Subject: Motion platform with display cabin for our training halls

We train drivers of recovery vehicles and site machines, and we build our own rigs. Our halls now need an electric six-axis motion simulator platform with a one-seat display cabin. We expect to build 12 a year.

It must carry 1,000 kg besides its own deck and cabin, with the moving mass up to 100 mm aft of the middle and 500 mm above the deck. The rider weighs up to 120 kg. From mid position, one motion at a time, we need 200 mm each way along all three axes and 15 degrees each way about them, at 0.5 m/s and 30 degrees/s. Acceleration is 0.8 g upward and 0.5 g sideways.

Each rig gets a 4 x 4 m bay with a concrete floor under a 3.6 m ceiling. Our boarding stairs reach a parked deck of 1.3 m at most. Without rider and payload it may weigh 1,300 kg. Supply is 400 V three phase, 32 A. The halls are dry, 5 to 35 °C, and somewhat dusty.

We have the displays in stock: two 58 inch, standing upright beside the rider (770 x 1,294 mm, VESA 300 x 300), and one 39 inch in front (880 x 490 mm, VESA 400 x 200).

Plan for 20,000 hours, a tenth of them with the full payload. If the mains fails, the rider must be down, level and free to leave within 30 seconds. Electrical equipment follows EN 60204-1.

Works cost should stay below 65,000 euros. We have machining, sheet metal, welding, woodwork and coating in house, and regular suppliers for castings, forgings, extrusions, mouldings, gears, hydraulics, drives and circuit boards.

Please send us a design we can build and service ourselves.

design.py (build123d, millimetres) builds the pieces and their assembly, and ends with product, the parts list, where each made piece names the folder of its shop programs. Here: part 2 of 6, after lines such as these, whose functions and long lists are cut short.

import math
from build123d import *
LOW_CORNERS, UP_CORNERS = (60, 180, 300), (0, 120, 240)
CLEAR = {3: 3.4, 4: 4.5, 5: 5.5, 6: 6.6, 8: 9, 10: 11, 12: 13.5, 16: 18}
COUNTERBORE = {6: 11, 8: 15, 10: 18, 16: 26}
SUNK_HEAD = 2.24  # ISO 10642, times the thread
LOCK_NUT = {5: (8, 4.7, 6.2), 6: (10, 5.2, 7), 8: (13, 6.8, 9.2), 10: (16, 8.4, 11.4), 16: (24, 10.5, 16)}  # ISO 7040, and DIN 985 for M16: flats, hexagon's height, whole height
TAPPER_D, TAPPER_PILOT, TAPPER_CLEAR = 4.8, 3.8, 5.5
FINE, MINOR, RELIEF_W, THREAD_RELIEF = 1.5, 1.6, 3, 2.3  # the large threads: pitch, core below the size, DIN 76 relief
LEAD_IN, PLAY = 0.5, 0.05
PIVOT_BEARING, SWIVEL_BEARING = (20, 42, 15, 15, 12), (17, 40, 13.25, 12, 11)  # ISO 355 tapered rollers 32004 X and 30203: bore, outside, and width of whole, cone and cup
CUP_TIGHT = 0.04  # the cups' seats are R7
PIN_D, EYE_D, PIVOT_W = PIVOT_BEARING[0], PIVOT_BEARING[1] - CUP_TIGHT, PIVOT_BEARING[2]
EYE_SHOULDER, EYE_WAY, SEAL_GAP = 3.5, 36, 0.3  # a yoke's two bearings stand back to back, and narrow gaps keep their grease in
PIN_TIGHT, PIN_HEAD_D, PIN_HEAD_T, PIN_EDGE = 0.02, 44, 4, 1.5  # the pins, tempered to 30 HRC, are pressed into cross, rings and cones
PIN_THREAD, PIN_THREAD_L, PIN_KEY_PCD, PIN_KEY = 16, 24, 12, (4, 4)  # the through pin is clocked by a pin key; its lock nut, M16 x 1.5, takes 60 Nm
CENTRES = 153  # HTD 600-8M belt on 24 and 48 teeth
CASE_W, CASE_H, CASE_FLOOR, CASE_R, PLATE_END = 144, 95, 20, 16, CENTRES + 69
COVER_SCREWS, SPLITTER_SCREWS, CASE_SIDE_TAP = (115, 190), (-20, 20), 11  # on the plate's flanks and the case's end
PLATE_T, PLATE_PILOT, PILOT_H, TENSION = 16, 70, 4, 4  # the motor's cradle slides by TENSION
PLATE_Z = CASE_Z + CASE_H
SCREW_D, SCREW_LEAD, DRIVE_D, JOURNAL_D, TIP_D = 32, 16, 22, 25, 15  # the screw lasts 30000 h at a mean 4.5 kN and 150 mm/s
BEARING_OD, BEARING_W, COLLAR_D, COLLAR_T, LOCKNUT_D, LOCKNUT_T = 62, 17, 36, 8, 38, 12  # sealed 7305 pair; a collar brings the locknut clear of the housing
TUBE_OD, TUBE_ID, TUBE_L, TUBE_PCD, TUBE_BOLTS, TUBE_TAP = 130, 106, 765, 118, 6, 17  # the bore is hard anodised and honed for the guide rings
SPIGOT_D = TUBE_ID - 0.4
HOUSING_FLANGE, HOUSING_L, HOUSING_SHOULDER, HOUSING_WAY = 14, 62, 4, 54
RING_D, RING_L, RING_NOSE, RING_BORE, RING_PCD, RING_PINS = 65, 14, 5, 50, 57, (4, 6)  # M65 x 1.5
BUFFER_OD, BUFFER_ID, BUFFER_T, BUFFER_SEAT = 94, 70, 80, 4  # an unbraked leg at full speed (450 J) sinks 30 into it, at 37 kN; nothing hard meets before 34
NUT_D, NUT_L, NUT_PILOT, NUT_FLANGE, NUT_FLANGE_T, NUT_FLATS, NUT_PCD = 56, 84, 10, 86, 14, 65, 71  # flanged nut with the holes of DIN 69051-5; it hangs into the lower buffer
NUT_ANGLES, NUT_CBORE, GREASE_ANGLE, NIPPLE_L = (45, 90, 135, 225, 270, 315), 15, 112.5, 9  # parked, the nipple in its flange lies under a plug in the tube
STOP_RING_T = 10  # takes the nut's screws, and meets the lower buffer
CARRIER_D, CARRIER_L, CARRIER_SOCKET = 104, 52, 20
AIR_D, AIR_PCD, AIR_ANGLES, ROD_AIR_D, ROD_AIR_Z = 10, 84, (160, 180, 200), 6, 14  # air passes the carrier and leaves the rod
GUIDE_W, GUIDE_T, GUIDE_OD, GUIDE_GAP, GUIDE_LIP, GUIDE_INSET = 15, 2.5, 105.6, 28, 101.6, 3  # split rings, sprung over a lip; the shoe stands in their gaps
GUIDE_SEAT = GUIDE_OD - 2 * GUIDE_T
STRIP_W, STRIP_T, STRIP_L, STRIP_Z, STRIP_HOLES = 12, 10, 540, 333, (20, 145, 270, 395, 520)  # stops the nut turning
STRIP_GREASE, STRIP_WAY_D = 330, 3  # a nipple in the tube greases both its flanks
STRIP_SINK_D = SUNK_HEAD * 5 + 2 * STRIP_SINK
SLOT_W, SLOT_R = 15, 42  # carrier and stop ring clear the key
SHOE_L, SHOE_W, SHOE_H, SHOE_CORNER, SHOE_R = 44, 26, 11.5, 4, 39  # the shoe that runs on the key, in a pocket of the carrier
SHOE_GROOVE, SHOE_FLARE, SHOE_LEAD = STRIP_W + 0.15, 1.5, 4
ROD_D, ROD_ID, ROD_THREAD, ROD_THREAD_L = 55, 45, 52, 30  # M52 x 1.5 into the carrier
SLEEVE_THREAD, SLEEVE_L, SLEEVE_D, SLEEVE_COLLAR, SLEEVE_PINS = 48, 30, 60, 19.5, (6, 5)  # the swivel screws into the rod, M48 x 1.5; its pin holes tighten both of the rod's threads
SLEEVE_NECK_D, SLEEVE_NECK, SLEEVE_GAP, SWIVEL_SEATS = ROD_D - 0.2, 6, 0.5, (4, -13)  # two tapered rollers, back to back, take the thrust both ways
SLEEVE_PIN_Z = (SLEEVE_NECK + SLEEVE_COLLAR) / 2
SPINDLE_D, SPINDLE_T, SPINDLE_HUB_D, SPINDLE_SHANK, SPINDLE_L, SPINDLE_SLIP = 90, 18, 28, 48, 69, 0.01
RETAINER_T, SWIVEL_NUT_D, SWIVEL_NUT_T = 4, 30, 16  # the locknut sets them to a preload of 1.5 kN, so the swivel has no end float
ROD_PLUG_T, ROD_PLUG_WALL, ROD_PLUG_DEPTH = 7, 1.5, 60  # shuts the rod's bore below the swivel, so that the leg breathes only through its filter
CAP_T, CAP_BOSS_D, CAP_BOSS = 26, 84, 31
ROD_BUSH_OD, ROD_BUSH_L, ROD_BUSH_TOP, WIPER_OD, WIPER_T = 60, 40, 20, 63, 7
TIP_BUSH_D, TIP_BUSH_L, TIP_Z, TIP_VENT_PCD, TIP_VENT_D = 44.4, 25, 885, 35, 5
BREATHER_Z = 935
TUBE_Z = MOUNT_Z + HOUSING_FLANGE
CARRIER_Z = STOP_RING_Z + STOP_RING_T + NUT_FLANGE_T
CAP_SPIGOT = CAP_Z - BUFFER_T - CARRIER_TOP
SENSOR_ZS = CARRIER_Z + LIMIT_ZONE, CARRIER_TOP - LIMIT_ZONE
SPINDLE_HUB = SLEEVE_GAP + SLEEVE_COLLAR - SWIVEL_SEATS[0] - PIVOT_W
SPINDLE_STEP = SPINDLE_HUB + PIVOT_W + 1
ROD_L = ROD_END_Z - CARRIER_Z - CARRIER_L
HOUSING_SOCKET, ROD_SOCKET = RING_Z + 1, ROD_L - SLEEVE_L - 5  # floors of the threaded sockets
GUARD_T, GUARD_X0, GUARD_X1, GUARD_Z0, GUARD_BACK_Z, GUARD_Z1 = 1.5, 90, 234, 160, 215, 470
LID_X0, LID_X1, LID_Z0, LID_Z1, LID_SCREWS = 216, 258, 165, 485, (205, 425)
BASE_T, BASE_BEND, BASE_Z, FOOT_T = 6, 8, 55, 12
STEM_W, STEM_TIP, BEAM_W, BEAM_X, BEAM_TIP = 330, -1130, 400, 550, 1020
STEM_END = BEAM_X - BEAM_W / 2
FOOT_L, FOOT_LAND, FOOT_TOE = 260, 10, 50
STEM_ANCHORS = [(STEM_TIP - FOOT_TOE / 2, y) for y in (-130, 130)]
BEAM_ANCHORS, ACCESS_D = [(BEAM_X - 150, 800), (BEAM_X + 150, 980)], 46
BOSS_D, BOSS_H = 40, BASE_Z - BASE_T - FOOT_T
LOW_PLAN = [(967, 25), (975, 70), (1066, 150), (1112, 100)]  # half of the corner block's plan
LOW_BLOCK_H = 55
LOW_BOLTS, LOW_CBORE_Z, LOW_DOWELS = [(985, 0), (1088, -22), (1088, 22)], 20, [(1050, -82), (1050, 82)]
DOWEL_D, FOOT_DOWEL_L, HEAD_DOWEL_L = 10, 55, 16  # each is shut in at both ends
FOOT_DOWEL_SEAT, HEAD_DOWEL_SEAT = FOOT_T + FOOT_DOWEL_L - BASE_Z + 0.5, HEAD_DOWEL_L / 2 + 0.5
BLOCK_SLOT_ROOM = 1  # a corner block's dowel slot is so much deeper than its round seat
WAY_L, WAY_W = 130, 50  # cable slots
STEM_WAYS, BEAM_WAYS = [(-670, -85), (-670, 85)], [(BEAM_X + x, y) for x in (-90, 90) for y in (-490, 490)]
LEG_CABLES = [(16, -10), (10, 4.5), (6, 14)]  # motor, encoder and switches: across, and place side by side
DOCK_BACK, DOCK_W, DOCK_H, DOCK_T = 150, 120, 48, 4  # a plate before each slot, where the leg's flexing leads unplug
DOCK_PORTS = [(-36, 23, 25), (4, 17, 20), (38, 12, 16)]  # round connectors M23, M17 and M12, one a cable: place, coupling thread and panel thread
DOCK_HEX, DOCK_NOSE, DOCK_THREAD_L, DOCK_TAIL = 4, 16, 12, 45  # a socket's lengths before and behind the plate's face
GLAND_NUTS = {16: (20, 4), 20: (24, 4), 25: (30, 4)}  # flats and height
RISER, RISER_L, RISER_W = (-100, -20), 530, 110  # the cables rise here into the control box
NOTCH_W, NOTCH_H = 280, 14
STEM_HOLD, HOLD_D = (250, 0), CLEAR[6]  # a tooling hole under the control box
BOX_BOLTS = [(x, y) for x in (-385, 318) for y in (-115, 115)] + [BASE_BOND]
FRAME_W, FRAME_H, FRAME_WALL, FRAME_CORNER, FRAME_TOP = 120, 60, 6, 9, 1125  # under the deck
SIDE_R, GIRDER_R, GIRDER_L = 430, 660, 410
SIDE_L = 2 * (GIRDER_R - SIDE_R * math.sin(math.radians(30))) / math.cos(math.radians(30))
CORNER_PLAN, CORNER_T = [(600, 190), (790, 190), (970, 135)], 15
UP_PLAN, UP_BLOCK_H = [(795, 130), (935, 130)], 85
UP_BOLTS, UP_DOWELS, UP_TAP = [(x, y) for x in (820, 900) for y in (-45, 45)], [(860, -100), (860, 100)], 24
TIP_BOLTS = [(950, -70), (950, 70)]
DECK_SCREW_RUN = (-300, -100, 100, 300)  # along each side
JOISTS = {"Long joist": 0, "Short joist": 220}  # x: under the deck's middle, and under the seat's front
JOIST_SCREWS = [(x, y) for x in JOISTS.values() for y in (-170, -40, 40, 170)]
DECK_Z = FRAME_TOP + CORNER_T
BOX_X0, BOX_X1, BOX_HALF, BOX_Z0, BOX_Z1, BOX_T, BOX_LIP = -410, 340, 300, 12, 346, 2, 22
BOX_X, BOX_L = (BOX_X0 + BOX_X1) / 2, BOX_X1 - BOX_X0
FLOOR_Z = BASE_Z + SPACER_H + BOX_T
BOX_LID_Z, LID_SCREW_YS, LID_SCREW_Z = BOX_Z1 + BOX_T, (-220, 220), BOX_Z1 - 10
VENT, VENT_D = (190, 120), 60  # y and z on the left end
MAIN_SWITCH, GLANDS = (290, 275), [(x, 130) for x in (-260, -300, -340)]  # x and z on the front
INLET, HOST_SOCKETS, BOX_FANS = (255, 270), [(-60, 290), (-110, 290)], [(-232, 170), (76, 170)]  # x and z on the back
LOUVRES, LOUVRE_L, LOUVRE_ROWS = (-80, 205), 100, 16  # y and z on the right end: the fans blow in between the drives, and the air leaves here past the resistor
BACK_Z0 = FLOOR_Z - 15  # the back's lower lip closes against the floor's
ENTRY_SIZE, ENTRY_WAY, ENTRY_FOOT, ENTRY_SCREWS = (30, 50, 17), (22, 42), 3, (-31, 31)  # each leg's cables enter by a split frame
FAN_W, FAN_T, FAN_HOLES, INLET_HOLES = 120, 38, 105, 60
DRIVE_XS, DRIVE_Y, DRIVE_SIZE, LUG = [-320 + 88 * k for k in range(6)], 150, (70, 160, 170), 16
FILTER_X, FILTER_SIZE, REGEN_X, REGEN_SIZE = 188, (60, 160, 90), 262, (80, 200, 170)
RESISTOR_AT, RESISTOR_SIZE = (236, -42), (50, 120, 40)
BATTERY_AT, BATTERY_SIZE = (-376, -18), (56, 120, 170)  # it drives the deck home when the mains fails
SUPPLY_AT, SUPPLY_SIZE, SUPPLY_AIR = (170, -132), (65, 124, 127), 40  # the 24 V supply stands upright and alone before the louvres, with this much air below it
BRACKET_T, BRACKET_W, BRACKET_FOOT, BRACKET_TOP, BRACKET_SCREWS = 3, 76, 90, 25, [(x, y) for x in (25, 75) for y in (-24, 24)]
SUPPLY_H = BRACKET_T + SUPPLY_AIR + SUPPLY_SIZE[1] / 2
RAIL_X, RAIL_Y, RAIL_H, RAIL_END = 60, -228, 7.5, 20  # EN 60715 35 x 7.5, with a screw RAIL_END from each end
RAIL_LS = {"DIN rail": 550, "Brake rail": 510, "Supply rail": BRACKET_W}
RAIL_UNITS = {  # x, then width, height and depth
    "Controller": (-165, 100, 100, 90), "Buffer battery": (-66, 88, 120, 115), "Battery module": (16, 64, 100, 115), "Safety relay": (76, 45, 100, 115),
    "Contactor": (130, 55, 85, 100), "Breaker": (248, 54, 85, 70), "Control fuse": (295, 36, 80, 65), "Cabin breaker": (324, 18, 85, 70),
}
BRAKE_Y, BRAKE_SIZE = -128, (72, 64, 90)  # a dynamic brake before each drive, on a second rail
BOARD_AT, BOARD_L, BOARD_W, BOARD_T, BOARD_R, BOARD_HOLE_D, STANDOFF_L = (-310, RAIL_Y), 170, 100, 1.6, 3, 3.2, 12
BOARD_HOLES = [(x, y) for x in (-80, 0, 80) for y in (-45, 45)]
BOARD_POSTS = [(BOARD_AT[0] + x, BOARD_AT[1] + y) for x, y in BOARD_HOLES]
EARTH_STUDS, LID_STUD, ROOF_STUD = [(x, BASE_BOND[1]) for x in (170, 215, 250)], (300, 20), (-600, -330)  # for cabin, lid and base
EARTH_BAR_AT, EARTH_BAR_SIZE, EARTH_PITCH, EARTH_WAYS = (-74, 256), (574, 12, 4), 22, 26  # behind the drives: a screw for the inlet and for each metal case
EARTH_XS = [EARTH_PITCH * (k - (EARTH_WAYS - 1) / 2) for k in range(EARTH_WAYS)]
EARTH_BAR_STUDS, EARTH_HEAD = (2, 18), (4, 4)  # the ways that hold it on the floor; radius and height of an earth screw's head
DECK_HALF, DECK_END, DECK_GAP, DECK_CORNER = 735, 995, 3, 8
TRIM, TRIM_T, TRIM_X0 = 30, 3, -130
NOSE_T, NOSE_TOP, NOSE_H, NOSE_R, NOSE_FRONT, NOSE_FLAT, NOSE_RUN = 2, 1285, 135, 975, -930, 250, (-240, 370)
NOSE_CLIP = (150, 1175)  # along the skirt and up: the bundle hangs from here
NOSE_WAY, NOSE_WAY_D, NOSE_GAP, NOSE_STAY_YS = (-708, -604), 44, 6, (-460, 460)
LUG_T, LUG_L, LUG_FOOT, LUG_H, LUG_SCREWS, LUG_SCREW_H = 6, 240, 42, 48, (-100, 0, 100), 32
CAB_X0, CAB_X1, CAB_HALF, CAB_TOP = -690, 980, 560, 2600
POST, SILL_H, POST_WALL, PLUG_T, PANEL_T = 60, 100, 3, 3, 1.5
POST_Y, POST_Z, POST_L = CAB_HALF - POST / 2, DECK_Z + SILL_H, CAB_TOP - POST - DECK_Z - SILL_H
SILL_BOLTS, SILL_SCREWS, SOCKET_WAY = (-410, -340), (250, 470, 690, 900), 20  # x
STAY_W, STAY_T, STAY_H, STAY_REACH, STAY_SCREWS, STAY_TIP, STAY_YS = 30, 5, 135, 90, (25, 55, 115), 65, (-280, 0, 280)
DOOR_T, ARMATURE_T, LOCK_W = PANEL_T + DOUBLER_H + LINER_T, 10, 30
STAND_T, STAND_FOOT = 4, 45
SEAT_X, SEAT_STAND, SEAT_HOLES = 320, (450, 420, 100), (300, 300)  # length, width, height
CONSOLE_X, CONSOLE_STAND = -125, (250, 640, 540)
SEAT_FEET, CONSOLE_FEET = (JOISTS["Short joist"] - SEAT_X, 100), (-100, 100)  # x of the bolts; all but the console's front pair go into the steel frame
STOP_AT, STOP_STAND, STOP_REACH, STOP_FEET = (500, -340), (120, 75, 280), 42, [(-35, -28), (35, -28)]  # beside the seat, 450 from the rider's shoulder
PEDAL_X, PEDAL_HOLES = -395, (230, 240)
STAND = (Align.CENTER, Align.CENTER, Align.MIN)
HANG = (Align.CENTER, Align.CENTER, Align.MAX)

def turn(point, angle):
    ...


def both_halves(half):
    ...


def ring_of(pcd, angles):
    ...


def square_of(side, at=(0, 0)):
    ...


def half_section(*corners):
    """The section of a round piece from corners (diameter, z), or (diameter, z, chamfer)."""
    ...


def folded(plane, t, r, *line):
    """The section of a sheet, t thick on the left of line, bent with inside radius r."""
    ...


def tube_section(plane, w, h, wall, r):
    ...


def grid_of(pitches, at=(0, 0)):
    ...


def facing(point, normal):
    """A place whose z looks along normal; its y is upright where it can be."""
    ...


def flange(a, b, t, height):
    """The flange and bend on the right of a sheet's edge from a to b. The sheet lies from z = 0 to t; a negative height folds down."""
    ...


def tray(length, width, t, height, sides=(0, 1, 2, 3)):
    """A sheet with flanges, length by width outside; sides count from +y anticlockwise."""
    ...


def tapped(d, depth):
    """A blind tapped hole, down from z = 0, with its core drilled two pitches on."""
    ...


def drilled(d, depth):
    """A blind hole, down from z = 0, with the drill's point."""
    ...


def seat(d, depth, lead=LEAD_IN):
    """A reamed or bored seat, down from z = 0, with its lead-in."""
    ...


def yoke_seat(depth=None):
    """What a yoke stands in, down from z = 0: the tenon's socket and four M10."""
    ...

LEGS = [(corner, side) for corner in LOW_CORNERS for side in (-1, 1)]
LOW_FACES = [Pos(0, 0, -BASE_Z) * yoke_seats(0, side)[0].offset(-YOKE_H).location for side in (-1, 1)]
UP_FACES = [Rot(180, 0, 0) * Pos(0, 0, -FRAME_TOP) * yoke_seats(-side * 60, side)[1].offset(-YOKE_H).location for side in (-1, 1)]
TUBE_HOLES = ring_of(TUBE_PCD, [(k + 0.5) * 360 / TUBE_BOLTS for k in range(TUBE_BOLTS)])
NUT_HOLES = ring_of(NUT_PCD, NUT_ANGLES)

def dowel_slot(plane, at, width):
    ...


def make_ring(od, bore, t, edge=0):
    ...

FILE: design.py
def make_locknut(d, od, t):
    with BuildPart() as nut:
        revolve(half_section((d, 0), (od, 0, LEAD_IN), (od, t, 2), (d, t)), Axis.Z)
        with PolarLocations(od / 2, 4):
            Box(4, 5, t, align=STAND, mode=Mode.SUBTRACT)
        with PolarLocations(od / 2, 2, 45):
            with Locations(Pos(0, 0, t / 2) * Rot(0, 90, 0)):
                Hole(1.5, 2)  # the sockets of its locking screws
    return nut.part


def make_bearing_housing():
    top, relief = HOUSING_L + BUFFER_SEAT, HOUSING_SOCKET
    with BuildPart() as housing:
        revolve(half_section(
            (HOUSING_WAY, -PILOT_H, LEAD_IN), (PLATE_PILOT - PLAY, -PILOT_H, LEAD_IN), (PLATE_PILOT - PLAY, 0), (TUBE_OD, 0, LEAD_IN), (TUBE_OD, HOUSING_FLANGE, LEAD_IN),
            (SPIGOT_D, HOUSING_FLANGE), (SPIGOT_D, HOUSING_L, 1), (BUFFER_ID, HOUSING_L), (BUFFER_ID, top, LEAD_IN), (RING_D, top, LEAD_IN), (RING_D, relief + RELIEF_W),
            (RING_D + 0.5, relief + RELIEF_W), (RING_D + 0.5, relief), (BEARING_OD, relief, (RING_D - MINOR - BEARING_OD) / 2), (BEARING_OD, HOUSING_SHOULDER), (HOUSING_WAY, HOUSING_SHOULDER)), Axis.Z)
        with Locations(*TUBE_HOLES):
            Hole(CLEAR[6] / 2)
    return housing.part


def make_lock_ring():
    top = RING_NOSE + RING_L
    with BuildPart() as ring:
        revolve(half_section((RING_BORE, 0, LEAD_IN), (BEARING_OD - 1, 0, LEAD_IN), (BEARING_OD - 1, RING_NOSE), (RING_D, RING_NOSE, 1), (RING_D, top, 1), (RING_BORE, top, LEAD_IN)), Axis.Z)
        with Locations(*[(*p, top) for p in ring_of(RING_PCD, (0, 180))]):
            add(drilled(*RING_PINS), mode=Mode.SUBTRACT)  # for a face spanner
    return ring.part


def make_buffer():
    return make_ring(BUFFER_OD, BUFFER_ID, BUFFER_T, 1)


# ======== Tube, carrier and rod
def on_tube(z, angle=0):
    """A place on the tube's outside, z from the lower joint, looking outward."""
    return Rot(0, 0, angle) * Plane((TUBE_OD / 2, 0, z - TUBE_Z), (0, 0, 1), (1, 0, 0)).location


TUBE_PORTS = [(on_tube(z, 180), 12) for z in SENSOR_ZS] + [(on_tube(BREATHER_Z), 10), (on_tube(CARRIER_Z - NUT_FLANGE_T / 2, GREASE_ANGLE), 12), (on_tube(STRIP_Z + STRIP_GREASE), 6)]


def make_tube():
    with BuildPart() as tube:
        revolve(half_section((TUBE_ID, 0, 1), (TUBE_OD, 0, LEAD_IN), (TUBE_OD, TUBE_L, LEAD_IN), (TUBE_ID, TUBE_L, 1)), Axis.Z)
        with Locations(Rot(180, 0, 0), Pos(0, 0, TUBE_L)):
            with Locations(*TUBE_HOLES):
                add(tapped(6, TUBE_TAP), mode=Mode.SUBTRACT)
        with Locations(*[on_tube(STRIP_Z + z) for z in STRIP_HOLES]):
            CounterSinkHole(CLEAR[5] / 2, STRIP_SINK_D / 2, 20, 90)
        for place, d in TUBE_PORTS:
            with Locations(place):
                Hole(d / 2, 20)
    return tube.part


def make_guide_key():
    with BuildPart() as key:
        Box(STRIP_T, STRIP_W, STRIP_L, align=(Align.MAX, Align.CENTER, Align.MIN))
        with Locations(*[Pos(0, 0, z) * Rot(0, 90, 0) for z in STRIP_HOLES]):
            Hole(2.5)
        with Locations(Pos(0, 0, STRIP_GREASE) * Rot(0, 90, 0)):
            add(drilled(STRIP_WAY_D, STRIP_T / 2 + 2), mode=Mode.SUBTRACT)
        with Locations(Pos(-STRIP_T / 2, 0, STRIP_GREASE) * Rot(90, 0, 0)):
            Hole((STRIP_WAY_D - 1) / 2)
    return key.part


def make_guide_shoe():
    x, y = SHOE_L / 2 - SHOE_LEAD, SHOE_GROOVE / 2
    with BuildPart() as shoe:
        with BuildSketch():
            RectangleRounded(SHOE_L + PLAY, SHOE_W + PLAY, SHOE_CORNER)
        extrude(amount=SHOE_H)
        chamfer(shoe.faces().sort_by(Axis.Z)[0].edges(), LEAD_IN)
        with BuildSketch(Plane.XY.offset(SLOT_R - SHOE_R)):
            Polygon(*both_halves([(-x - 2 * SHOE_LEAD, y + 2 * SHOE_FLARE), (-x, y), (x, y), (x + 2 * SHOE_LEAD, y + 2 * SHOE_FLARE)]), align=None)
        extrude(amount=SHOE_H, mode=Mode.SUBTRACT)
    return shoe.part


def make_stop_ring():
    with BuildPart() as ring:
        with BuildSketch():
            Circle(BUFFER_OD / 2)
            Circle(NUT_D / 2 + 0.25, mode=Mode.SUBTRACT)
            Rectangle(2 * SLOT_R, 2 * BUFFER_OD, mode=Mode.INTERSECT)
            with Locations(*NUT_HOLES):
                Circle(4, mode=Mode.SUBTRACT)
        extrude(amount=STOP_RING_T)
    return ring.part


GUIDE_ZS = [GUIDE_INSET, CARRIER_L - GUIDE_INSET - GUIDE_W]
ROD_AIR_PLACE = Rot(0, 0, AIR_ANGLES[0]) * facing((GUIDE_SEAT / 2, 0, ROD_AIR_Z), (1, 0, 0))
SHOE_PLANE = Plane((SHOE_R, 0, CARRIER_L / 2), (0, 0, 1), (1, 0, 0))


def make_carrier():
    step = GUIDE_INSET + GUIDE_W
    with BuildPart() as carrier:
        revolve(half_section(
            (NUT_D, 0, LEAD_IN), (GUIDE_LIP, 0, 1), (GUIDE_LIP, GUIDE_INSET), (GUIDE_SEAT, GUIDE_INSET), (GUIDE_SEAT, step), (CARRIER_D, step),
            (CARRIER_D, CARRIER_L - step), (GUIDE_SEAT, CARRIER_L - step), (GUIDE_SEAT, CARRIER_L - GUIDE_INSET), (GUIDE_LIP, CARRIER_L - GUIDE_INSET), (GUIDE_LIP, CARRIER_L, 1),
            (ROD_THREAD, CARRIER_L, 0.3), (ROD_THREAD, CARRIER_SOCKET), (NUT_D, CARRIER_SOCKET)), Axis.Z)
        with Locations((SLOT_R, 0, 0)):
            Box(CARRIER_D, SLOT_W, CARRIER_L, align=(Align.MIN, Align.CENTER, Align.MIN), mode=Mode.SUBTRACT)
        with BuildSketch(SHOE_PLANE):
            RectangleRounded(SHOE_L, SHOE_W, SHOE_CORNER)
        extrude(amount=CARRIER_D / 2, mode=Mode.SUBTRACT)
        with Locations(*[(*p, CARRIER_L) for p in NUT_HOLES]):
            CounterBoreHole(CLEAR[8] / 2, COUNTERBORE[8] / 2, NUT_CBORE, CARRIER_L)
        with Locations(*ring_of(AIR_PCD, AIR_ANGLES)):
            Hole(AIR_D / 2)
        with Locations(ROD_AIR_PLACE):
            Hole(ROD_AIR_D / 2, GUIDE_SEAT / 2)
    return carrier.part


def make_guide_ring():
    with BuildPart() as ring:
        add(make_ring(GUIDE_OD, GUIDE_SEAT, GUIDE_W))
        Box(GUIDE_OD, GUIDE_GAP, GUIDE_W, align=(Align.MIN, Align.CENTER, Align.MIN), mode=Mode.SUBTRACT)
    return ring.part


def make_rod():
    d, root, relief = ROD_D - PLAY, ROD_THREAD - THREAD_RELIEF, ROD_SOCKET
    with BuildPart() as rod:
        revolve(half_section(
            (ROD_ID, -ROD_THREAD_L, 1), (ROD_THREAD, -ROD_THREAD_L, 1), (ROD_THREAD, -RELIEF_W), (root, -RELIEF_W), (root, 0), (d, 0), (d, ROD_L, 1),
            (SLEEVE_THREAD, ROD_L, 0.3), (SLEEVE_THREAD, relief + RELIEF_W), (SLEEVE_THREAD + 0.5, relief + RELIEF_W), (SLEEVE_THREAD + 0.5, relief), (ROD_ID, relief, LEAD_IN)), Axis.Z)
    return rod.part


def make_rod_plug():
    hollow = ROD_ID - 2 * ROD_PLUG_WALL
    with BuildPart() as plug:
        revolve(half_section((hollow, 0), (ROD_ID, 0, LEAD_IN), (ROD_ID, ROD_PLUG_T, LEAD_IN), (0, ROD_PLUG_T), (0, ROD_PLUG_T - ROD_PLUG_WALL), (hollow, ROD_PLUG_T - ROD_PLUG_WALL)), Axis.Z)
    return plug.part


def make_tip_bush():
    with BuildPart() as bush:
        revolve(half_section((TIP_D, 0, LEAD_IN), (TIP_BUSH_D, 0, 1), (TIP_BUSH_D, TIP_BUSH_L, 1), (TIP_D, TIP_BUSH_L, LEAD_IN)), Axis.Z)
        with PolarLocations(TIP_VENT_PCD / 2, 4):
            Hole(TIP_VENT_D / 2)
    return bush.part


def make_front_cap():
    end, lip = ROD_BUSH_TOP - ROD_BUSH_L, CAP_BOSS - WIPER_T
    with BuildPart() as cap:
        revolve(half_section(
            (ROD_BUSH_OD, end, LEAD_IN), (BUFFER_ID, end, LEAD_IN), (BUFFER_ID, -CAP_SPIGOT), (SPIGOT_D, -CAP_SPIGOT, 1), (SPIGOT_D, 0),
            (TUBE_OD, 0, LEAD_IN), (TUBE_OD, CAP_T, 1), (CAP_BOSS_D, CAP_T), (CAP_BOSS_D, CAP_BOSS, 3), (WIPER_OD, CAP_BOSS, LEAD_IN), (WIPER_OD, lip), (ROD_D + 1, lip),
            (ROD_D + 1, ROD_BUSH_TOP), (ROD_BUSH_OD, ROD_BUSH_TOP)), Axis.Z)
        with Locations(*TUBE_HOLES):
            Hole(CLEAR[6] / 2)
    return cap.part


def make_wiper():
    with BuildPart() as wiper:
        revolve(half_section((ROD_D + 3, 0), (WIPER_OD, 0, LEAD_IN), (WIPER_OD, WIPER_T), (ROD_D + 4, WIPER_T), (ROD_D + 1, WIPER_T + 3), (ROD_D, WIPER_T + 3), (ROD_D, WIPER_T + 1), (ROD_D + 3, 3)), Axis.Z)
    return wiper.part


def make_swivel_sleeve():
    root, low_d, (high, low) = SLEEVE_THREAD - THREAD_RELIEF, SWIVEL_BEARING[1] - CUP_TIGHT, SWIVEL_SEATS
    with BuildPart() as sleeve:
        revolve(half_section(
            (low_d, -SLEEVE_L, LEAD_IN), (SLEEVE_THREAD, -SLEEVE_L, 1), (SLEEVE_THREAD, -RELIEF_W), (root, -RELIEF_W), (root, 0), (SLEEVE_NECK_D, 0), (SLEEVE_NECK_D, SLEEVE_NECK),
            (SLEEVE_D, SLEEVE_NECK, LEAD_IN), (SLEEVE_D, SLEEVE_COLLAR, LEAD_IN), (EYE_D, SLEEVE_COLLAR, LEAD_IN), (EYE_D, high), (EYE_WAY, high), (EYE_WAY, low), (low_d, low)), Axis.Z)
        with PolarLocations(SLEEVE_D / 2, 2):
            with Locations(Pos(0, 0, SLEEVE_PIN_Z) * Rot(0, 90, 0)):
                add(drilled(*SLEEVE_PINS), mode=Mode.SUBTRACT)  # for a pin spanner
    return sleeve.part


def make_swivel_spindle():
    upper, lower, root = PIN_D + PIN_TIGHT, SWIVEL_BEARING[0] - SPINDLE_SLIP, PIN_THREAD - THREAD_RELIEF
    with BuildPart() as spindle:
        revolve(half_section(
            (0, -SPINDLE_L), (PIN_THREAD, -SPINDLE_L, 1), (PIN_THREAD, -SPINDLE_SHANK - RELIEF_W), (root, -SPINDLE_SHANK - RELIEF_W), (root, -SPINDLE_SHANK), (lower, -SPINDLE_SHANK),
            (lower, -SPINDLE_STEP), (upper, -SPINDLE_STEP, 1), (upper, -SPINDLE_HUB), (SPINDLE_HUB_D, -SPINDLE_HUB), (SPINDLE_HUB_D, 0), (SPINDLE_D, 0, 1), (SPINDLE_D, SPINDLE_T, 1), (0, SPINDLE_T)), Axis.Z)
        with Locations((0, 0, SPINDLE_T)):
            add(yoke_seat(SPINDLE_T), mode=Mode.SUBTRACT)
    return spindle.part


def make_swivel_retainer():
    return make_ring(SWIVEL_BEARING[1] - 2 * SEAL_GAP, SWIVEL_BEARING[0] + 0.1, RETAINER_T, 0.3)


def make_fitting(d, inside, af, height, tip_d, tip_l):
    """A bought part that screws into a wall: thread below z = 0, a hexagon and a round end above."""
    with BuildPart() as fitting:
        with BuildSketch():
            RegularPolygon(af / 2, 6, major_radius=False)
        extrude(amount=height)
        Cylinder(d / 2, inside, align=HANG)
        Cylinder(tip_d / 2, height + tip_l, align=STAND)
        chamfer(fitting.faces().sort_by(Axis.Z)[-1].edges(), tip_d / 8)
    return fitting.part


def make_splitter():
    with BuildPart() as splitter:
        Box(56, 20, 16, align=STAND)
        fillet(splitter.edges().filter_by(Axis.Z), 4)
        with Locations(*[(x, 0) for x in SPLITTER_SCREWS]):
            Hole(CLEAR[5] / 2)
        with Locations(Pos(-7, -13, 8) * Rot(90, 0, 0), Pos(7, -13, 8) * Rot(90, 0, 0), Pos(0, 13, 8) * Rot(90, 0, 0)):
            Cylinder(5, 8)
    return splitter.part


# ======== Guards on the two motors of the right corner
GUARD_HALF = CASE_W / 2 + 2 * GUARD_T
LID_HOLES = [((LID_X0 + GUARD_X1) / 2, z) for z in LID_SCREWS]


def make_motor_guard():
    corner = 2 * GUARD_T + 1
    with BuildPart() as guard:
        extrude(folded(Plane.XY.offset(GUARD_BACK_Z), GUARD_T, GUARD_T, (GUARD_X1, GUARD_HALF), (GUARD_X0, GUARD_HALF), (GUARD_X0, -GUARD_HALF), (GUARD_X1, -GUARD_HALF)), GUARD_Z1 - GUARD_BACK_Z - corner, dir=(0, 0, 1))
        extrude(folded(Plane.XZ, GUARD_T, GUARD_T, (GUARD_X1, GUARD_Z1), (GUARD_X0, GUARD_Z1), (GUARD_X0, GUARD_BACK_Z)), GUARD_HALF - corner, both=True)
        with Locations(*[(GUARD_X1, side * (GUARD_HALF - GUARD_T / 2), GUARD_Z0) for side in (-1, 1)]):
            Box(GUARD_X1 - GUARD_X0 - 2 * corner, GUARD_T, GUARD_BACK_Z - GUARD_Z0, align=(Align.MAX, Align.CENTER, Align.MIN))
        with BuildSketch(Plane.XZ):
            with Locations(*[(x, PLATE_Z + PLATE_T / 2) for x in COVER_SCREWS]):
                Circle(CLEAR[5] / 2)
            with Locations(*LID_HOLES):
                Circle(TAPPER_PILOT / 2)
        extrude(amount=CASE_W, both=True, mode=Mode.SUBTRACT)
        with BuildSketch(Plane.XY.offset(GUARD_Z1)):
            with Locations((CENTRES, 0)):
                with GridLocations(16, 1, 6, 1):
                    SlotOverall(100, 6, rotation=90)  # vents
        extrude(amount=-GUARD_T, mode=Mode.SUBTRACT)
    return guard.part


def make_guard_lid():
    half = GUARD_HALF + GUARD_T
    with BuildPart() as lid:
        extrude(folded(Plane.XY.offset(LID_Z0), GUARD_T, GUARD_T, (LID_X0, -half), (LID_X1, -half), (LID_X1, half), (LID_X0, half)), LID_Z1 - LID_Z0 - 2 * GUARD_T - 1, dir=(0, 0, 1))
        extrude(folded(Plane.XZ, GUARD_T, GUARD_T, (LID_X1, LID_Z0), (LID_X1, LID_Z1), (LID_X0, LID_Z1)), half - 2 * GUARD_T - 1, both=True)
        with BuildSketch(Plane.XZ):
            with Locations(*LID_HOLES):
                Circle(TAPPER_CLEAR / 2)
        extrude(amount=CASE_W, both=True, mode=Mode.SUBTRACT)
    return lid.part


# ======== Base
def channel(plane, width):
    return folded(plane, BASE_T, BASE_BEND, (width / 2, FOOT_T), (width / 2, BASE_Z), (-width / 2, BASE_Z), (-width / 2, FOOT_T))


def round_corners(points, corners):
    return [tuple(turn(p, corner))[:2] for corner in corners for p in points]


DOCK_Z = BASE_Z + DOCK_H / 2
DOCKS = [Plane((x - DOCK_BACK, y, DOCK_Z), (0, 1, 0), (-1, 0, 0)).location for x, y in STEM_WAYS]
DOCKS += [Plane((x, y + math.copysign(DOCK_BACK, y), DOCK_Z), (1, 0, 0), (0, y, 0)).location for x, y in BEAM_WAYS]


def dock_ports(k, z=0):
    return [dock * Pos(DOCK_PORTS[k][0], 0, z) for dock in DOCKS]


def make_dock_plate():
    with BuildPart() as plate:
        with BuildSketch():
            RectangleRounded(DOCK_W, DOCK_H, DOCK_T)
            for x, _, panel_thread in DOCK_PORTS:
                with Locations((x, 0)):
                    Circle(panel_thread / 2 + 0.25, mode=Mode.SUBTRACT)
        extrude(amount=-DOCK_T)
    return plate.part

def make_foot_socket(k):
    """A panel socket with a cable grip behind it. Its contacts are not drawn"""
    _, d, panel_thread = DOCK_PORTS[k]
    with BuildPart() as socket:
        with BuildSketch():
            RegularPolygon(GLAND_NUTS[panel_thread][0] / 2, 6, major_radius=False)
        extrude(amount=DOCK_HEX)
        revolve(half_section((0, -DOCK_TAIL), (d - 4, -DOCK_TAIL), (d, 6 - DOCK_TAIL), (d, -DOCK_THREAD_L), (panel_thread, -DOCK_THREAD_L, LEAD_IN), (panel_thread, 0), (d, 0),
                             (d, DOCK_NOSE, LEAD_IN), (0, DOCK_NOSE)), Axis.Z)
    return socket.part


def make_edge_guard():
    with BuildPart() as guard:
        for z, height, more in ((0, 2, 8), (-BASE_T, BASE_T, 0), (-BASE_T - 2, 2, 2)):
            with BuildSketch(Plane.XY.offset(z)):
                SlotOverall(WAY_L + more, WAY_W + more)
                SlotOverall(WAY_L - 4, WAY_W - 4, mode=Mode.SUBTRACT)
            extrude(amount=height)
    return guard.part


def make_stem():
    with BuildPart() as stem:
        extrude(channel(Plane.YZ.offset(STEM_TIP), STEM_W), STEM_END - STEM_TIP, dir=(1, 0, 0))
        with BuildSketch(Plane.XY.offset(BASE_Z)):
            with Locations(*STEM_WAYS):
                SlotOverall(WAY_L, WAY_W)
            with Locations(RISER):
                RectangleRounded(RISER_L, RISER_W, 20)
            with Locations(*round_corners(LOW_BOLTS, [180])):
                Circle(CLEAR[16] / 2)
            with Locations(*round_corners(LOW_DOWELS, [180])):
                Circle(DOWEL_D / 2)
            with Locations(*BOX_BOLTS):
                Circle(3)
            with Locations(STEM_HOLD):
                Circle(HOLD_D / 2)
        extrude(amount=-BASE_T, mode=Mode.SUBTRACT)
    return stem.part


def make_cross_beam():
    with BuildPart() as beam:
        extrude(channel(Plane((BEAM_X, 0, 0), (1, 0, 0), (0, -1, 0)), BEAM_W), BEAM_TIP, both=True)
        with BuildSketch(Plane.XY.offset(BASE_Z)):
            with Locations(*BEAM_WAYS):
                SlotOverall(WAY_L, WAY_W, rotation=90)
            with Locations(*round_corners(LOW_BOLTS, [60, 300])):
                Circle(CLEAR[16] / 2)
            with Locations(*round_corners(LOW_DOWELS, [60, 300])):
                Circle(DOWEL_D / 2)
            with Locations(*[(x, side * y) for x, y in BEAM_ANCHORS for side in (-1, 1)]):
                Circle(ACCESS_D / 2)
        extrude(amount=-BASE_T, mode=Mode.SUBTRACT)
        with BuildSketch(Plane.YZ.offset(STEM_END)):
            with Locations((0, FOOT_T)):
                RectangleRounded(NOTCH_W, 2 * NOTCH_H, 6)
        extrude(amount=BASE_T, mode=Mode.SUBTRACT)
    return beam.part


def make_foot(length, width, anchors):
    with BuildPart() as foot:
        with BuildSketch():
            RectangleRounded(length, width, 10)
            with Locations(*anchors):
                Circle(CLEAR[16] / 2, mode=Mode.SUBTRACT)
        extrude(amount=FOOT_T)
    return foot.part


STEM_FOOT, BEAM_FOOT = (STEM_TIP - FOOT_TOE + FOOT_L / 2, 0), (BEAM_X, BEAM_TIP + FOOT_LAND - FOOT_L / 2)


def make_stem_foot():
    return make_foot(FOOT_L, STEM_W + 2 * FOOT_LAND, [(x - STEM_FOOT[0], y) for x, y in STEM_ANCHORS])


def make_beam_foot():
    return make_foot(BEAM_W + 2 * FOOT_LAND, FOOT_L, [(x - BEAM_FOOT[0], y - BEAM_FOOT[1]) for x, y in BEAM_ANCHORS])


def make_end_plate(width):
    with BuildPart() as plate:
        with BuildSketch() as face:
            Rectangle(width - 2 * BASE_T - 1, BOSS_H, align=(Align.CENTER, Align.MIN))
            fillet(face.vertices().group_by(Axis.Y)[-1], BASE_BEND)
        extrude(amount=BASE_T)
    return plate.part


def make_stem_end():
    return make_end_plate(STEM_W)


def make_beam_end():
    return make_end_plate(BEAM_W)


def make_boss():
    with BuildPart() as boss:
        revolve(half_section((16, 0), (BOSS_D, 0, LEAD_IN), (BOSS_D, BOSS_H, LEAD_IN), (16, BOSS_H)), Axis.Z)
    return boss.part


def corner_block(plan, height, faces, dowels, dowel_depth):
    """A block with a sloping seat for each of two yokes, and a hole and a slot for the dowels under it."""
    with BuildPart() as block:
        with BuildSketch() as base:
            Polygon(*both_halves(plan), align=None)
            fillet(base.vertices(), 8)
        extrude(amount=height)
        with Locations(*faces):
            Box(600, 600, 200, align=STAND, mode=Mode.SUBTRACT)
            add(yoke_seat(), mode=Mode.SUBTRACT)
        with Locations(Pos(*dowels[0]) * Rot(180, 0, 0)):
            add(seat(DOWEL_D, dowel_depth), mode=Mode.SUBTRACT)
        extrude(dowel_slot(Plane.XY, dowels[1], DOWEL_D), dowel_depth + BLOCK_SLOT_ROOM, mode=Mode.SUBTRACT)
        chamfer(block.edges(Select.LAST).group_by(Axis.Z)[0], LEAD_IN)
    return block.part


def make_foot_block():
    with BuildPart() as block:
        add(corner_block(LOW_PLAN, LOW_BLOCK_H, LOW_FACES, LOW_DOWELS, FOOT_DOWEL_SEAT))
        with Locations(*[(*p, LOW_BLOCK_H) for p in LOW_BOLTS]):
            CounterBoreHole(CLEAR[16] / 2, COUNTERBORE[16] / 2, LOW_BLOCK_H - LOW_CBORE_Z, LOW_BLOCK_H)
    return block.part


# ======== Upper frame
def make_head_block():
    with BuildPart() as block:
        add(corner_block(UP_PLAN, UP_BLOCK_H, UP_FACES, UP_DOWELS, HEAD_DOWEL_SEAT))
        with Locations(*[Pos(*p) * Rot(180, 0, 0) for p in UP_BOLTS]):
            add(tapped(12, UP_TAP), mode=Mode.SUBTRACT)
    return block.part


def stand_feet(size, xs, at=0):
    return [(at + x, side * (size[1] + STAND_FOOT + STAND_T) / 2) for x in xs for side in (-1, 1)]


STEEL_BOLTS = stand_feet(SEAT_STAND, SEAT_FEET, SEAT_X) + stand_feet(CONSOLE_STAND, CONSOLE_FEET[1:], CONSOLE_X)
SIDE_TAPS = [(0, y, 6) for y in DECK_SCREW_RUN]  # x, y and thread
SIDE_TAPS += [(p.X - SIDE_R, p.Y, 8) for p in map(turn, stand_feet(SEAT_STAND, SEAT_FEET[1:], SEAT_X), (60, -60))]


def joist_length(name):
    return 2 * (SIDE_R - FRAME_W / 2 - JOISTS[name] * math.sin(math.radians(30))) / math.cos(math.radians(30))


def joist_taps(name):
    return [(x - JOISTS[name], y, d) for points, d in ((JOIST_SCREWS, 6), (STEEL_BOLTS, 8)) for x, y in points if abs(x - JOISTS[name]) < FRAME_W / 2]


def mitred_tube(length, taps):
    with BuildPart() as tube:
        extrude(tube_section(Plane.XZ, FRAME_W, FRAME_H, FRAME_WALL, FRAME_CORNER), length, both=True)
        with Locations(Pos(0, length / 2) * Rot(0, 0, -30), Pos(0, -length / 2) * Rot(0, 0, 210)):
            Box(length, length, 2 * FRAME_H, align=(Align.CENTER, Align.MIN, Align.CENTER), mode=Mode.SUBTRACT)
        for x, y, d in taps:
            with Locations((x, y, FRAME_H / 2)):
                Hole(d / 2, FRAME_WALL)
    return tube.part


def make_frame_side():
    return mitred_tube(SIDE_L, SIDE_TAPS)


def make_long_joist():
    return mitred_tube(joist_length("Long joist"), joist_taps("Long joist"))


def make_short_joist():
    return mitred_tube(joist_length("Short joist"), joist_taps("Short joist"))


def make_girder():
    with BuildPart() as girder:
        extrude(tube_section(Plane.XZ, FRAME_W, FRAME_H, FRAME_WALL, FRAME_CORNER), GIRDER_L / 2, both=True)
    return girder.part


def make_corner_plate():
    with BuildPart() as plate:
        with BuildSketch() as plan:
            Polygon(*both_halves(CORNER_PLAN), align=None)
            fillet(plan.vertices(), 10)
            for points, d in ((UP_BOLTS, CLEAR[12]), (TIP_BOLTS + SILL_SEATS, 10)):
                with Locations(*points):
                    Circle(d / 2, mode=Mode.SUBTRACT)
        extrude(amount=CORNER_T)
        with Locations(*[Pos(*p) * Rot(180, 0, 0) for p in UP_DOWELS]):
            add(drilled(DOWEL_D, HEAD_DOWEL_SEAT), mode=Mode.SUBTRACT)
    return plate.part


# ======== Control box. Its body has the machine's x and y.
def grille(plane):
    with BuildSketch(plane) as slots:
        for k in range(-4, 5):
            with Locations((0, 12 * k)):
                SlotOverall(2 * math.sqrt((FAN_W / 2 - 4) ** 2 - (12 * k) ** 2), 7)
        with Locations(*square_of(FAN_HOLES)):
            Circle(TAPPER_CLEAR / 2)
    return slots.sketch


def make_box_body():
    back = BOX_HALF
    with BuildPart() as body:
        extrude(folded(Plane.XY.offset(BOX_Z0), BOX_T, BOX_T, (BOX_X0, back), (BOX_X0, -back), (BOX_X1, -back), (BOX_X1, back)), BOX_Z1 - BOX_Z0, dir=(0, 0, 1))
        with BuildSketch(Plane.YZ):
            with Locations((0, BOX_Z0)):
                RectangleRounded(STEM_W + 4, 2 * (BASE_Z + 2 - BOX_Z0), 6)
            with Locations(*[(y, LID_SCREW_Z) for y in LID_SCREW_YS]):
                Circle(TAPPER_PILOT / 2)
        extrude(amount=BOX_L, both=True, mode=Mode.SUBTRACT)
        with Locations(facing((BOX_X0, *VENT), (-1, 0, 0))):
            Hole(VENT_D / 2, BOX_T)
        with BuildSketch(Plane.YZ.offset(BOX_X1)):
            with Locations(LOUVRES):
                with GridLocations(LOUVRE_L + 12, 12, 2, LOUVRE_ROWS):
                    SlotOverall(LOUVRE_L, 7)
        extrude(amount=-BOX_T, mode=Mode.SUBTRACT)
        with BuildSketch(Plane.XZ.offset(back)):
            with Locations(MAIN_SWITCH):
                Circle(11.25)
            with Locations(*GLANDS):
                Circle(8.25)
        extrude(amount=-BOX_T, mode=Mode.SUBTRACT)
    return body.part


BACK_PLACE = Plane((BOX_X, BOX_HALF, (BACK_Z0 + BOX_Z1) / 2), (1, 0, 0), (0, -1, 0))


def on_back(point):
    return point[0] - BACK_PLACE.origin.X, point[1] - BACK_PLACE.origin.Z


def make_box_back():
    with BuildPart() as back:
        add(tray(BOX_L - 2 * BOX_T, BOX_Z1 - BACK_Z0, BOX_T, BOX_LIP, (1, 2, 3)))
        for fan in BOX_FANS:
            extrude(grille(Plane.XY.shift_origin((*on_back(fan), 0))), BOX_T, mode=Mode.SUBTRACT)
        with BuildSketch():
            with Locations(on_back(INLET)):
                Circle(28)
            with Locations(*square_of(INLET_HOLES, on_back(INLET))):
                Circle(TAPPER_PILOT / 2)
            with Locations(*map(on_back, HOST_SOCKETS)):
                Circle(8.25)
        extrude(amount=BOX_T, mode=Mode.SUBTRACT)
    return back.part


def lug_holes(size):
    return [(0, side * (size[1] + LUG) / 2) for side in (-1, 1)]


def earth_screw(size):
    return Pos(6 - size[0] / 2, size[1] / 2 - 12, size[2])


def rail_screws(name):
    return [Pos(side * (RAIL_LS[name] / 2 - RAIL_END), 0) for side in (-1, 1)]


LUG_UNITS = {  # size and places
    "Servo drive": (DRIVE_SIZE, [Pos(x, DRIVE_Y, FLOOR_Z) for x in DRIVE_XS]),
    "Mains filter": (FILTER_SIZE, [Pos(FILTER_X, DRIVE_Y, FLOOR_Z)]),
    "Regeneration unit": (REGEN_SIZE, [Pos(REGEN_X, DRIVE_Y, FLOOR_Z)]),
    "Braking resistor": (RESISTOR_SIZE, [Pos(*RESISTOR_AT, FLOOR_Z) * Rot(0, 0, 90)]),
    "Return battery": (BATTERY_SIZE, [Pos(*BATTERY_AT, FLOOR_Z)]),
}
UNIT_SCREWS = [tuple((place * Pos(*p)).position)[:2] for size, where in LUG_UNITS.values() for place in where for p in lug_holes(size)]
RAILS = {"DIN rail": Pos(RAIL_X, RAIL_Y, FLOOR_Z), "Brake rail": Pos(sum(DRIVE_XS) / len(DRIVE_XS), BRAKE_Y, FLOOR_Z)}
RAIL_HOLES = [tuple((place * screw).position)[:2] for name, place in RAILS.items() for screw in rail_screws(name)]
BRACKET_PLACE, BRACKET_FACE = Pos(*SUPPLY_AT, FLOOR_Z), facing((0, 0, SUPPLY_H), (1, 0, 0))
BRACKET_HOLES = [(SUPPLY_AT[0] + x, SUPPLY_AT[1] + y) for x, y in BRACKET_SCREWS]
SUPPLY_PLACE = BRACKET_PLACE * BRACKET_FACE * Pos(0, 0, RAIL_H)
BAR_STUDS = [(EARTH_BAR_AT[0] + EARTH_XS[k], EARTH_BAR_AT[1]) for k in EARTH_BAR_STUDS]


def leg_entry(corner, side):
    """Where a leg's cables come up through the box's floor, before their drive."""
    x = DRIVE_XS[(3, 2, 0, 1, 4, 5)[LEGS.index((corner, side))]]
    if corner == 180:
        return Pos(x, RISER[1] - side * 18, FLOOR_Z)
    s = 1 if corner == 60 else -1
    return Pos(x, RISER[1] + s * 34 * (s == side), FLOOR_Z) * Rot(0, 0, 90 + 90 * s)


def make_cable_entry():
    with BuildPart() as entry:
        Box(ENTRY_SIZE[0], 2 * ENTRY_SCREWS[1] + 14, ENTRY_FOOT, align=STAND)
        Box(*ENTRY_SIZE, align=STAND)
        with BuildSketch():
            RectangleRounded(ENTRY_WAY[0] - 0.6, ENTRY_WAY[1] - 0.6, 4)
        extrude(amount=-2 * BOX_T)  # lines the floor's slot
        with Locations(*[(0, y) for y in ENTRY_SCREWS]):
            Hole(TAPPER_CLEAR / 2)
        for d, y in LEG_CABLES:
            with Locations((0, y)):
                Hole(d / 2 + 0.2)
    return entry.part


ENTRIES = [leg_entry(*leg) for leg in LEGS]
ENTRY_HOLES = [tuple((entry * Pos(0, y)).position)[:2] for entry in ENTRIES for y in ENTRY_SCREWS]
FLOOR_Y = (BOX_T - BOX_LIP) / 2
FLOOR_PLACE = Pos(BOX_X, FLOOR_Y, FLOOR_Z - BOX_T)


def make_box_floor():
    with BuildPart() as floor:
        add(tray(BOX_L - 2 * BOX_T, 2 * BOX_HALF - BOX_T - BOX_LIP, BOX_T, -BASE_Z / 3, (0, 1, 2, 3)))
        with BuildSketch(Plane.XY.shift_origin((-BOX_X, -FLOOR_Y, 0))):
            with Locations(*[tuple(entry.position)[:2] for entry in ENTRIES]):
                RectangleRounded(*ENTRY_WAY, 4)
            for points, d in ((BOX_BOLTS, CLEAR[6]), (UNIT_SCREWS + ENTRY_HOLES + RAIL_HOLES + BRACKET_HOLES, TAPPER_PILOT), (BOARD_POSTS, 4.2), (EARTH_STUDS + BAR_STUDS, 6)):
                with Locations(*points):
                    Circle(d / 2)
        extrude(amount=BOX_T, mode=Mode.SUBTRACT)
    return floor.part


def make_box_lid():
    with BuildPart() as lid:
        add(tray(BOX_L + 2 * BOX_T, 2 * BOX_HALF + 2 * BOX_T + 1, BOX_T, -BOX_LIP - BOX_T))
        with BuildSketch(Plane.YZ):
            with Locations(*[(y, LID_SCREW_Z - BOX_LID_Z) for y in LID_SCREW_YS]):
                Circle(TAPPER_CLEAR / 2)
        extrude(amount=BOX_L, both=True, mode=Mode.SUBTRACT)
        with Locations((LID_STUD[0] - BOX_X, LID_STUD[1], BOX_T)):
            Hole(3, BOX_T)
    return lid.part


def make_lug_unit(size, fins=0, sockets=(), earthed=True):
    """A bought unit that stands on two lugs."""
    w, l, h = size
    with BuildPart() as unit:
        Box(w, l, h, align=STAND)
        fillet(unit.edges().filter_by(Axis.Z), 3)
        Box(w - 16, l + 2 * LUG, 2, align=STAND)
        with Locations(*lug_holes(size)):
            Hole(TAPPER_CLEAR / 2)
        for k in range(fins):
            with Locations((w / 2, 0, 8 + 9 * k), (-w / 2, 0, 8 + 9 * k)):
                Box(8, l, 4, mode=Mode.SUBTRACT)
        for x, z in sockets:
            with Locations((x, -l / 2, z)):
                Box(20, 4, 34)
        with Locations(*[(0, y, h) for y in (-50, 0, 50)]):
            Box(w - 24, 20, 4, align=STAND)  # plug-in terminals
        if earthed:
            with Locations(earth_screw(size)):
                Cylinder(*EARTH_HEAD, align=STAND)
    return unit.part


DRIVE_SOCKETS = [(-20, 140), (20, 140)]


def make_servo_drive():
    return make_lug_unit(DRIVE_SIZE, 6, DRIVE_SOCKETS)


def make_earth_bar():
    """Its terminal screws are drawn as their heads"""
    with BuildPart() as earth_bar:
        Box(*EARTH_BAR_SIZE, align=STAND)
        with Locations(*[(x, 0, EARTH_BAR_SIZE[2]) for k, x in enumerate(EARTH_XS) if k not in EARTH_BAR_STUDS]):
            Cylinder(*EARTH_HEAD, align=STAND)
        with Locations(*[(EARTH_XS[k], 0) for k in EARTH_BAR_STUDS]):
            Hole(CLEAR[6] / 2)
    return earth_bar.part


def make_supply_bracket():
    with BuildPart() as bracket:
        extrude(folded(Plane.XZ, BRACKET_T, BRACKET_T, (BRACKET_FOOT, BRACKET_T), (0, BRACKET_T), (0, SUPPLY_H + BRACKET_TOP)), BRACKET_W / 2, both=True)
        with Locations(*[(*p, BRACKET_T) for p in BRACKET_SCREWS]):
            Hole(TAPPER_CLEAR / 2, BRACKET_T)
        with Locations(*[BRACKET_FACE * screw for screw in rail_screws("Supply rail")]):
            Hole(CLEAR[5] / 2, BRACKET_T)
    return bracket.part


def make_din_rail(name):
    with BuildPart() as rail:
        extrude(folded(Plane.YZ, 1, 0.8, (-17.5, RAIL_H - 1), (-13.5, RAIL_H - 1), (-13.5, 0), (13.5, 0), (13.5, RAIL_H - 1), (17.5, RAIL_H - 1)), RAIL_LS[name] / 2, both=True)
        with Locations(*rail_screws(name)):
            Hole(TAPPER_CLEAR / 2)
    return rail.part


def rail_unit(w, l, h):
    with BuildPart() as unit:
        with BuildSketch(Plane.YZ):
            Polygon(*both_halves([(-4, l / 2), (h - 25, l / 2), (h - 25, l / 2 - 20), (h, l / 2 - 20)]), align=None, rotation=90)
            Polygon(*both_halves([(-4, 17.5), (-1.6, 17), (-1, 17), (-1, 17.5), (0, 17.5)]), align=None, rotation=90, mode=Mode.SUBTRACT)  # clips onto the rail
        extrude(amount=w / 2, both=True)
    return unit.part


def make_rail_unit(name):
    return rail_unit(*RAIL_UNITS[name][1:])


def make_dynamic_brake():
    return rail_unit(*BRAKE_SIZE)


def make_board():
    with BuildPart() as board:
        with BuildSketch():
            RectangleRounded(BOARD_L, BOARD_W, BOARD_R)
            with Locations(*BOARD_HOLES):
                Circle(BOARD_HOLE_D / 2, mode=Mode.SUBTRACT)
        extrude(amount=BOARD_T)
    return board.part


def make_stud(d, length):
    with BuildPart() as stud:
        Cylinder(d / 2, length, align=STAND)
    return stud.part


def make_fan():
    with BuildPart() as fan:
        with BuildSketch():
            RectangleRounded(FAN_W, FAN_W, 6)
            Circle(FAN_W / 2 - 3, mode=Mode.SUBTRACT)
            Circle(24)
            with PolarLocations(FAN_W / 3, 7):
                Rectangle(FAN_W / 3, 3, rotation=20)
            with Locations(*square_of(FAN_HOLES)):
                Circle(TAPPER_PILOT / 2, mode=Mode.SUBTRACT)
        extrude(amount=FAN_T)
        with BuildSketch():
            for r in (49, 41, 33):
                Circle(r)
                Circle(r - 1.5, mode=Mode.SUBTRACT)
        extrude(amount=2)  # finger guard
    return fan.part


def make_inlet():
    with BuildPart() as inlet:
        with BuildSketch():
            RectangleRounded(75, 75, 6)
            with Locations(*square_of(INLET_HOLES)):
                Circle(TAPPER_CLEAR / 2, mode=Mode.SUBTRACT)
        extrude(amount=4)
        revolve(half_section((0, -25), (54, -25), (54, 0), (64, 0), (64, 60, 1), (58, 60), (58, 14), (0, 14)), Axis.Z)  # IEC 60309, 32 A
        with Locations(*[(*p, 14) for p in ring_of(30, range(0, 360, 72))]):
            Cylinder(3, 36, align=STAND)
    return inlet.part


def make_bulkhead(d, length, bore):
    """A gland or socket: its thread below z = 0."""
    with BuildPart() as gland:
        with BuildSketch():
            RegularPolygon(d / 2 + 2, 6, major_radius=False)
        extrude(amount=4)
        revolve(half_section((0, -10), (d, -10), (d, 0), (d + 2, 0), (d + 2, length, 3), (0, length)), Axis.Z)
        if bore:
            Hole(bore / 2)
    return gland.part


def make_nut(d, af, height):
    with BuildPart() as nut:
        with BuildSketch():
            RegularPolygon(af / 2, 6, major_radius=False)
            Circle(d / 2, mode=Mode.SUBTRACT)
        extrude(amount=height)
    return nut.part


def make_lock_nut(d):
    flats, hexagon, height = LOCK_NUT[d]
    with BuildPart() as nut:
        add(make_nut(d, flats, hexagon))
        revolve(half_section((d, hexagon), (flats - 0.6, hexagon), (flats - 0.6, height, d / 8), (d, height)), Axis.Z)
    return nut.part


def make_main_switch():
    with BuildPart() as switch:
        with BuildSketch():
            RectangleRounded(85, 95, 5)
        extrude(amount=5)
        Cylinder(24, 14, align=STAND)
        Box(12, 56, 30, align=STAND)
        Cylinder(11, 14, align=HANG)
    return switch.part


def make_switch_block(w, l, h):
    with BuildPart() as block:
        Box(w, l, h, align=HANG)
        fillet(block.edges().filter_by(Axis.Z), 3)
        Cylinder(11, 14, align=HANG, mode=Mode.SUBTRACT)
    return block.part


def make_grommet(hole, bore, sheet):
    with BuildPart() as grommet:
        revolve(half_section((bore, 2, 0.5), (hole + 6, 2, 1), (hole + 6, 0), (hole, 0), (hole, -sheet), (hole + 2, -sheet), (hole - 1, -sheet - 3), (bore, -sheet - 3)), Axis.Z)
    return grommet.part


def make_vent():
    with BuildPart() as vent:
        add(make_grommet(VENT_D, VENT_D - 6, BOX_T))
        with GridLocations(1, 8, 1, 7):
            Box(VENT_D, 3, 4, align=HANG)
        revolve(half_section((0, 2), (VENT_D + 6, 2, 1), (VENT_D + 6, 0), (VENT_D, 0), (VENT_D, -BOX_T), (VENT_D + 1, -BOX_T), (VENT_D - 1, -BOX_T - 3), (0, -BOX_T - 3)), Axis.Z, mode=Mode.INTERSECT)
    return vent.part


# ======== Deck and nose
SILL_SEATS = [tuple(turn((x, side * POST_Y), -side * 120))[:2] for x in SILL_BOLTS for side in (-1, 1)]
DECK_SCREWS = round_corners([(SIDE_R, y) for y in DECK_SCREW_RUN], LOW_CORNERS) + JOIST_SCREWS
BOARD_BOLTS = stand_feet(CONSOLE_STAND, CONSOLE_FEET[:1], CONSOLE_X) + grid_of(PEDAL_HOLES, (PEDAL_X, 0)) + [(STOP_AT[0] + x, STOP_AT[1] + y) for x, y in STOP_FEET]
FLOOR_BOLTS = STEEL_BOLTS + BOARD_BOLTS


def make_deck_board(side=1):
    (r0, s0), (r1, s1), (r2, s2) = [(r - DECK_GAP, s + DECK_GAP) for r, s in CORNER_PLAN]
    edge = [turn((r, -s0), 120) for r in (r0, r1)]
    corner, outer = turn((r0, s0), 120), turn((r1, s1), 120)

    def reach(a, b, y):
        return a + (b - a) * ((y - a.Y) / (b.Y - a.Y))

    plan = [(CAB_X0, 0.5), (r0, 0.5), (r0, s0), (r1, s1), (r2, s2), (DECK_END, s2), (DECK_END, DECK_HALF), reach(*edge, DECK_HALF), edge[0], corner, reach(corner, outer, CAB_HALF), (CAB_X0, CAB_HALF)]
    with BuildPart() as board:
        with BuildSketch() as outline:
            Polygon(*plan, align=None)
            fillet(outline.vertices(), DECK_CORNER)
            for points, d in (([(x, y * side) for x, y in FLOOR_BOLTS if y * side > 0], CLEAR[8]), ([(x, POST_Y) for x in SILL_SCREWS], CLEAR[5])):
                with Locations(*points):
                    Circle(d / 2, mode=Mode.SUBTRACT)
        extrude(amount=CORNER_T)
        with Locations(*[(x, y, CORNER_T) for x, y in DECK_SCREWS if y > 0]):
            CounterSinkHole(CLEAR[6] / 2, SUNK_HEAD * 6 / 2, CORNER_T, 90)
        if side < 0:
            mirror(about=Plane.XZ, mode=Mode.REPLACE)
    return board.part


def make_far_deck_board():
    return make_deck_board(1)


def make_near_deck_board():
    return make_deck_board(-1)


TRIM_L = DECK_END - TRIM_X0


def make_deck_trim():
    with BuildPart() as trim:
        with BuildSketch(Plane.YZ):
            Polygon((0, 0), (TRIM, 0), (TRIM, TRIM_T), (TRIM_T, TRIM_T), (TRIM_T, TRIM), (0, TRIM), align=None)
        extrude(amount=TRIM_L / 2, both=True)
    return trim.part


def lug_screws(z):
    return [Rot(0, 0, a) * facing((NOSE_R, s, z), (1, 0, 0)) for a in UP_CORNERS[1:] for s in LUG_SCREWS]


NOSE_Z = NOSE_TOP - NOSE_T
NOSE_CLIP_PLACE = Rot(0, 0, UP_CORNERS[2]) * facing((NOSE_R - NOSE_T, *NOSE_CLIP), (-1, 0, 0))
NOSE_SCREWS = [(CAB_X0 - PANEL_T - STAY_TIP, y) for y in NOSE_STAY_YS]


def make_nose():
    inset = 2 * NOSE_T
    rear, cheek = [tuple(turn((NOSE_R - inset, s), 120))[:2] for s in NOSE_RUN]
    half = [(rear[0], CAB_HALF + NOSE_GAP), rear, cheek, (NOSE_FRONT + inset, NOSE_FLAT)]
    rim = half + [(x, -y) for x, y in half[::-1]]
    with BuildPart() as nose:
        with BuildSketch():
            Polygon(*rim, (CAB_X0 - NOSE_GAP, -CAB_HALF - NOSE_GAP), (CAB_X0 - NOSE_GAP, CAB_HALF + NOSE_GAP), align=None)
            with Locations(NOSE_WAY):
                Circle(NOSE_WAY_D / 2, mode=Mode.SUBTRACT)
            with Locations(*NOSE_SCREWS):
                Circle(CLEAR[5] / 2, mode=Mode.SUBTRACT)
        extrude(amount=NOSE_T)
        for a, b in zip(rim[1:], rim[2:-1]):
            add(flange(a, b, NOSE_T, -NOSE_H))
        with Locations(*lug_screws(DECK_Z + LUG_SCREW_H - NOSE_Z)):
            Hole(CLEAR[6] / 2, NOSE_T)
        with Locations(Pos(0, 0, -NOSE_Z) * NOSE_CLIP_PLACE):
            Hole(CLEAR[5] / 2, NOSE_T)
    return nose.part


def make_nose_lug():
    back = NOSE_R - NOSE_T
    with BuildPart() as lug:
        extrude(folded(Plane.XZ, LUG_T, LUG_T, (back - LUG_FOOT, 0), (back, 0), (back, LUG_H)), LUG_L / 2, both=True)
        with Locations(*[(*p, LUG_T) for p in TIP_BOLTS]):
            Hole(CLEAR[10] / 2, LUG_T)
        with Locations(*[facing((back, s, LUG_SCREW_H), (1, 0, 0)) for s in LUG_SCREWS]):
            Hole(3, LUG_T)
    return lug.part


def make_stay():
    with BuildPart() as stay:
        extrude(folded(Plane.XZ, STAY_T, STAY_T + 1, (0, -STAY_H), (0, 0), (-STAY_REACH, 0)), STAY_W / 2, both=True)
        with Locations(*[facing((0, 0, -z), (1, 0, 0)) for z in STAY_SCREWS]):
            Hole(CLEAR[5] / 2, STAY_T)
        with Locations((-STAY_TIP, 0, 0)):
            Hole(2.5, STAY_T)
    return stay.part


# ======== Cabin frame: square tube, welded. Screw places lie on the frame's faces and look outward.
EAST, WEST, NORTH, SOUTH, SKY, GROUND = (1, 0, 0), (-1, 0, 0), (0, 1, 0), (0, -1, 0), (0, 0, 1), (0, 0, -1)
FRONT_X, REAR_X, SILL_Z, LOCK_Y = CAB_X0 + POST / 2, CAB_X1 - POST / 2, DECK_Z + SILL_H / 2, CAB_HALF - DOOR_T - ARMATURE_T - LOCK_W / 2
FOOT_BOLTS = [(x, y) for x in SILL_BOLTS for y in (-POST_Y, POST_Y)] + TIP_BOLTS
UNDER_SCREWS = [facing((x, y, DECK_Z), GROUND) for x in SILL_SCREWS for y in (-POST_Y, POST_Y)]
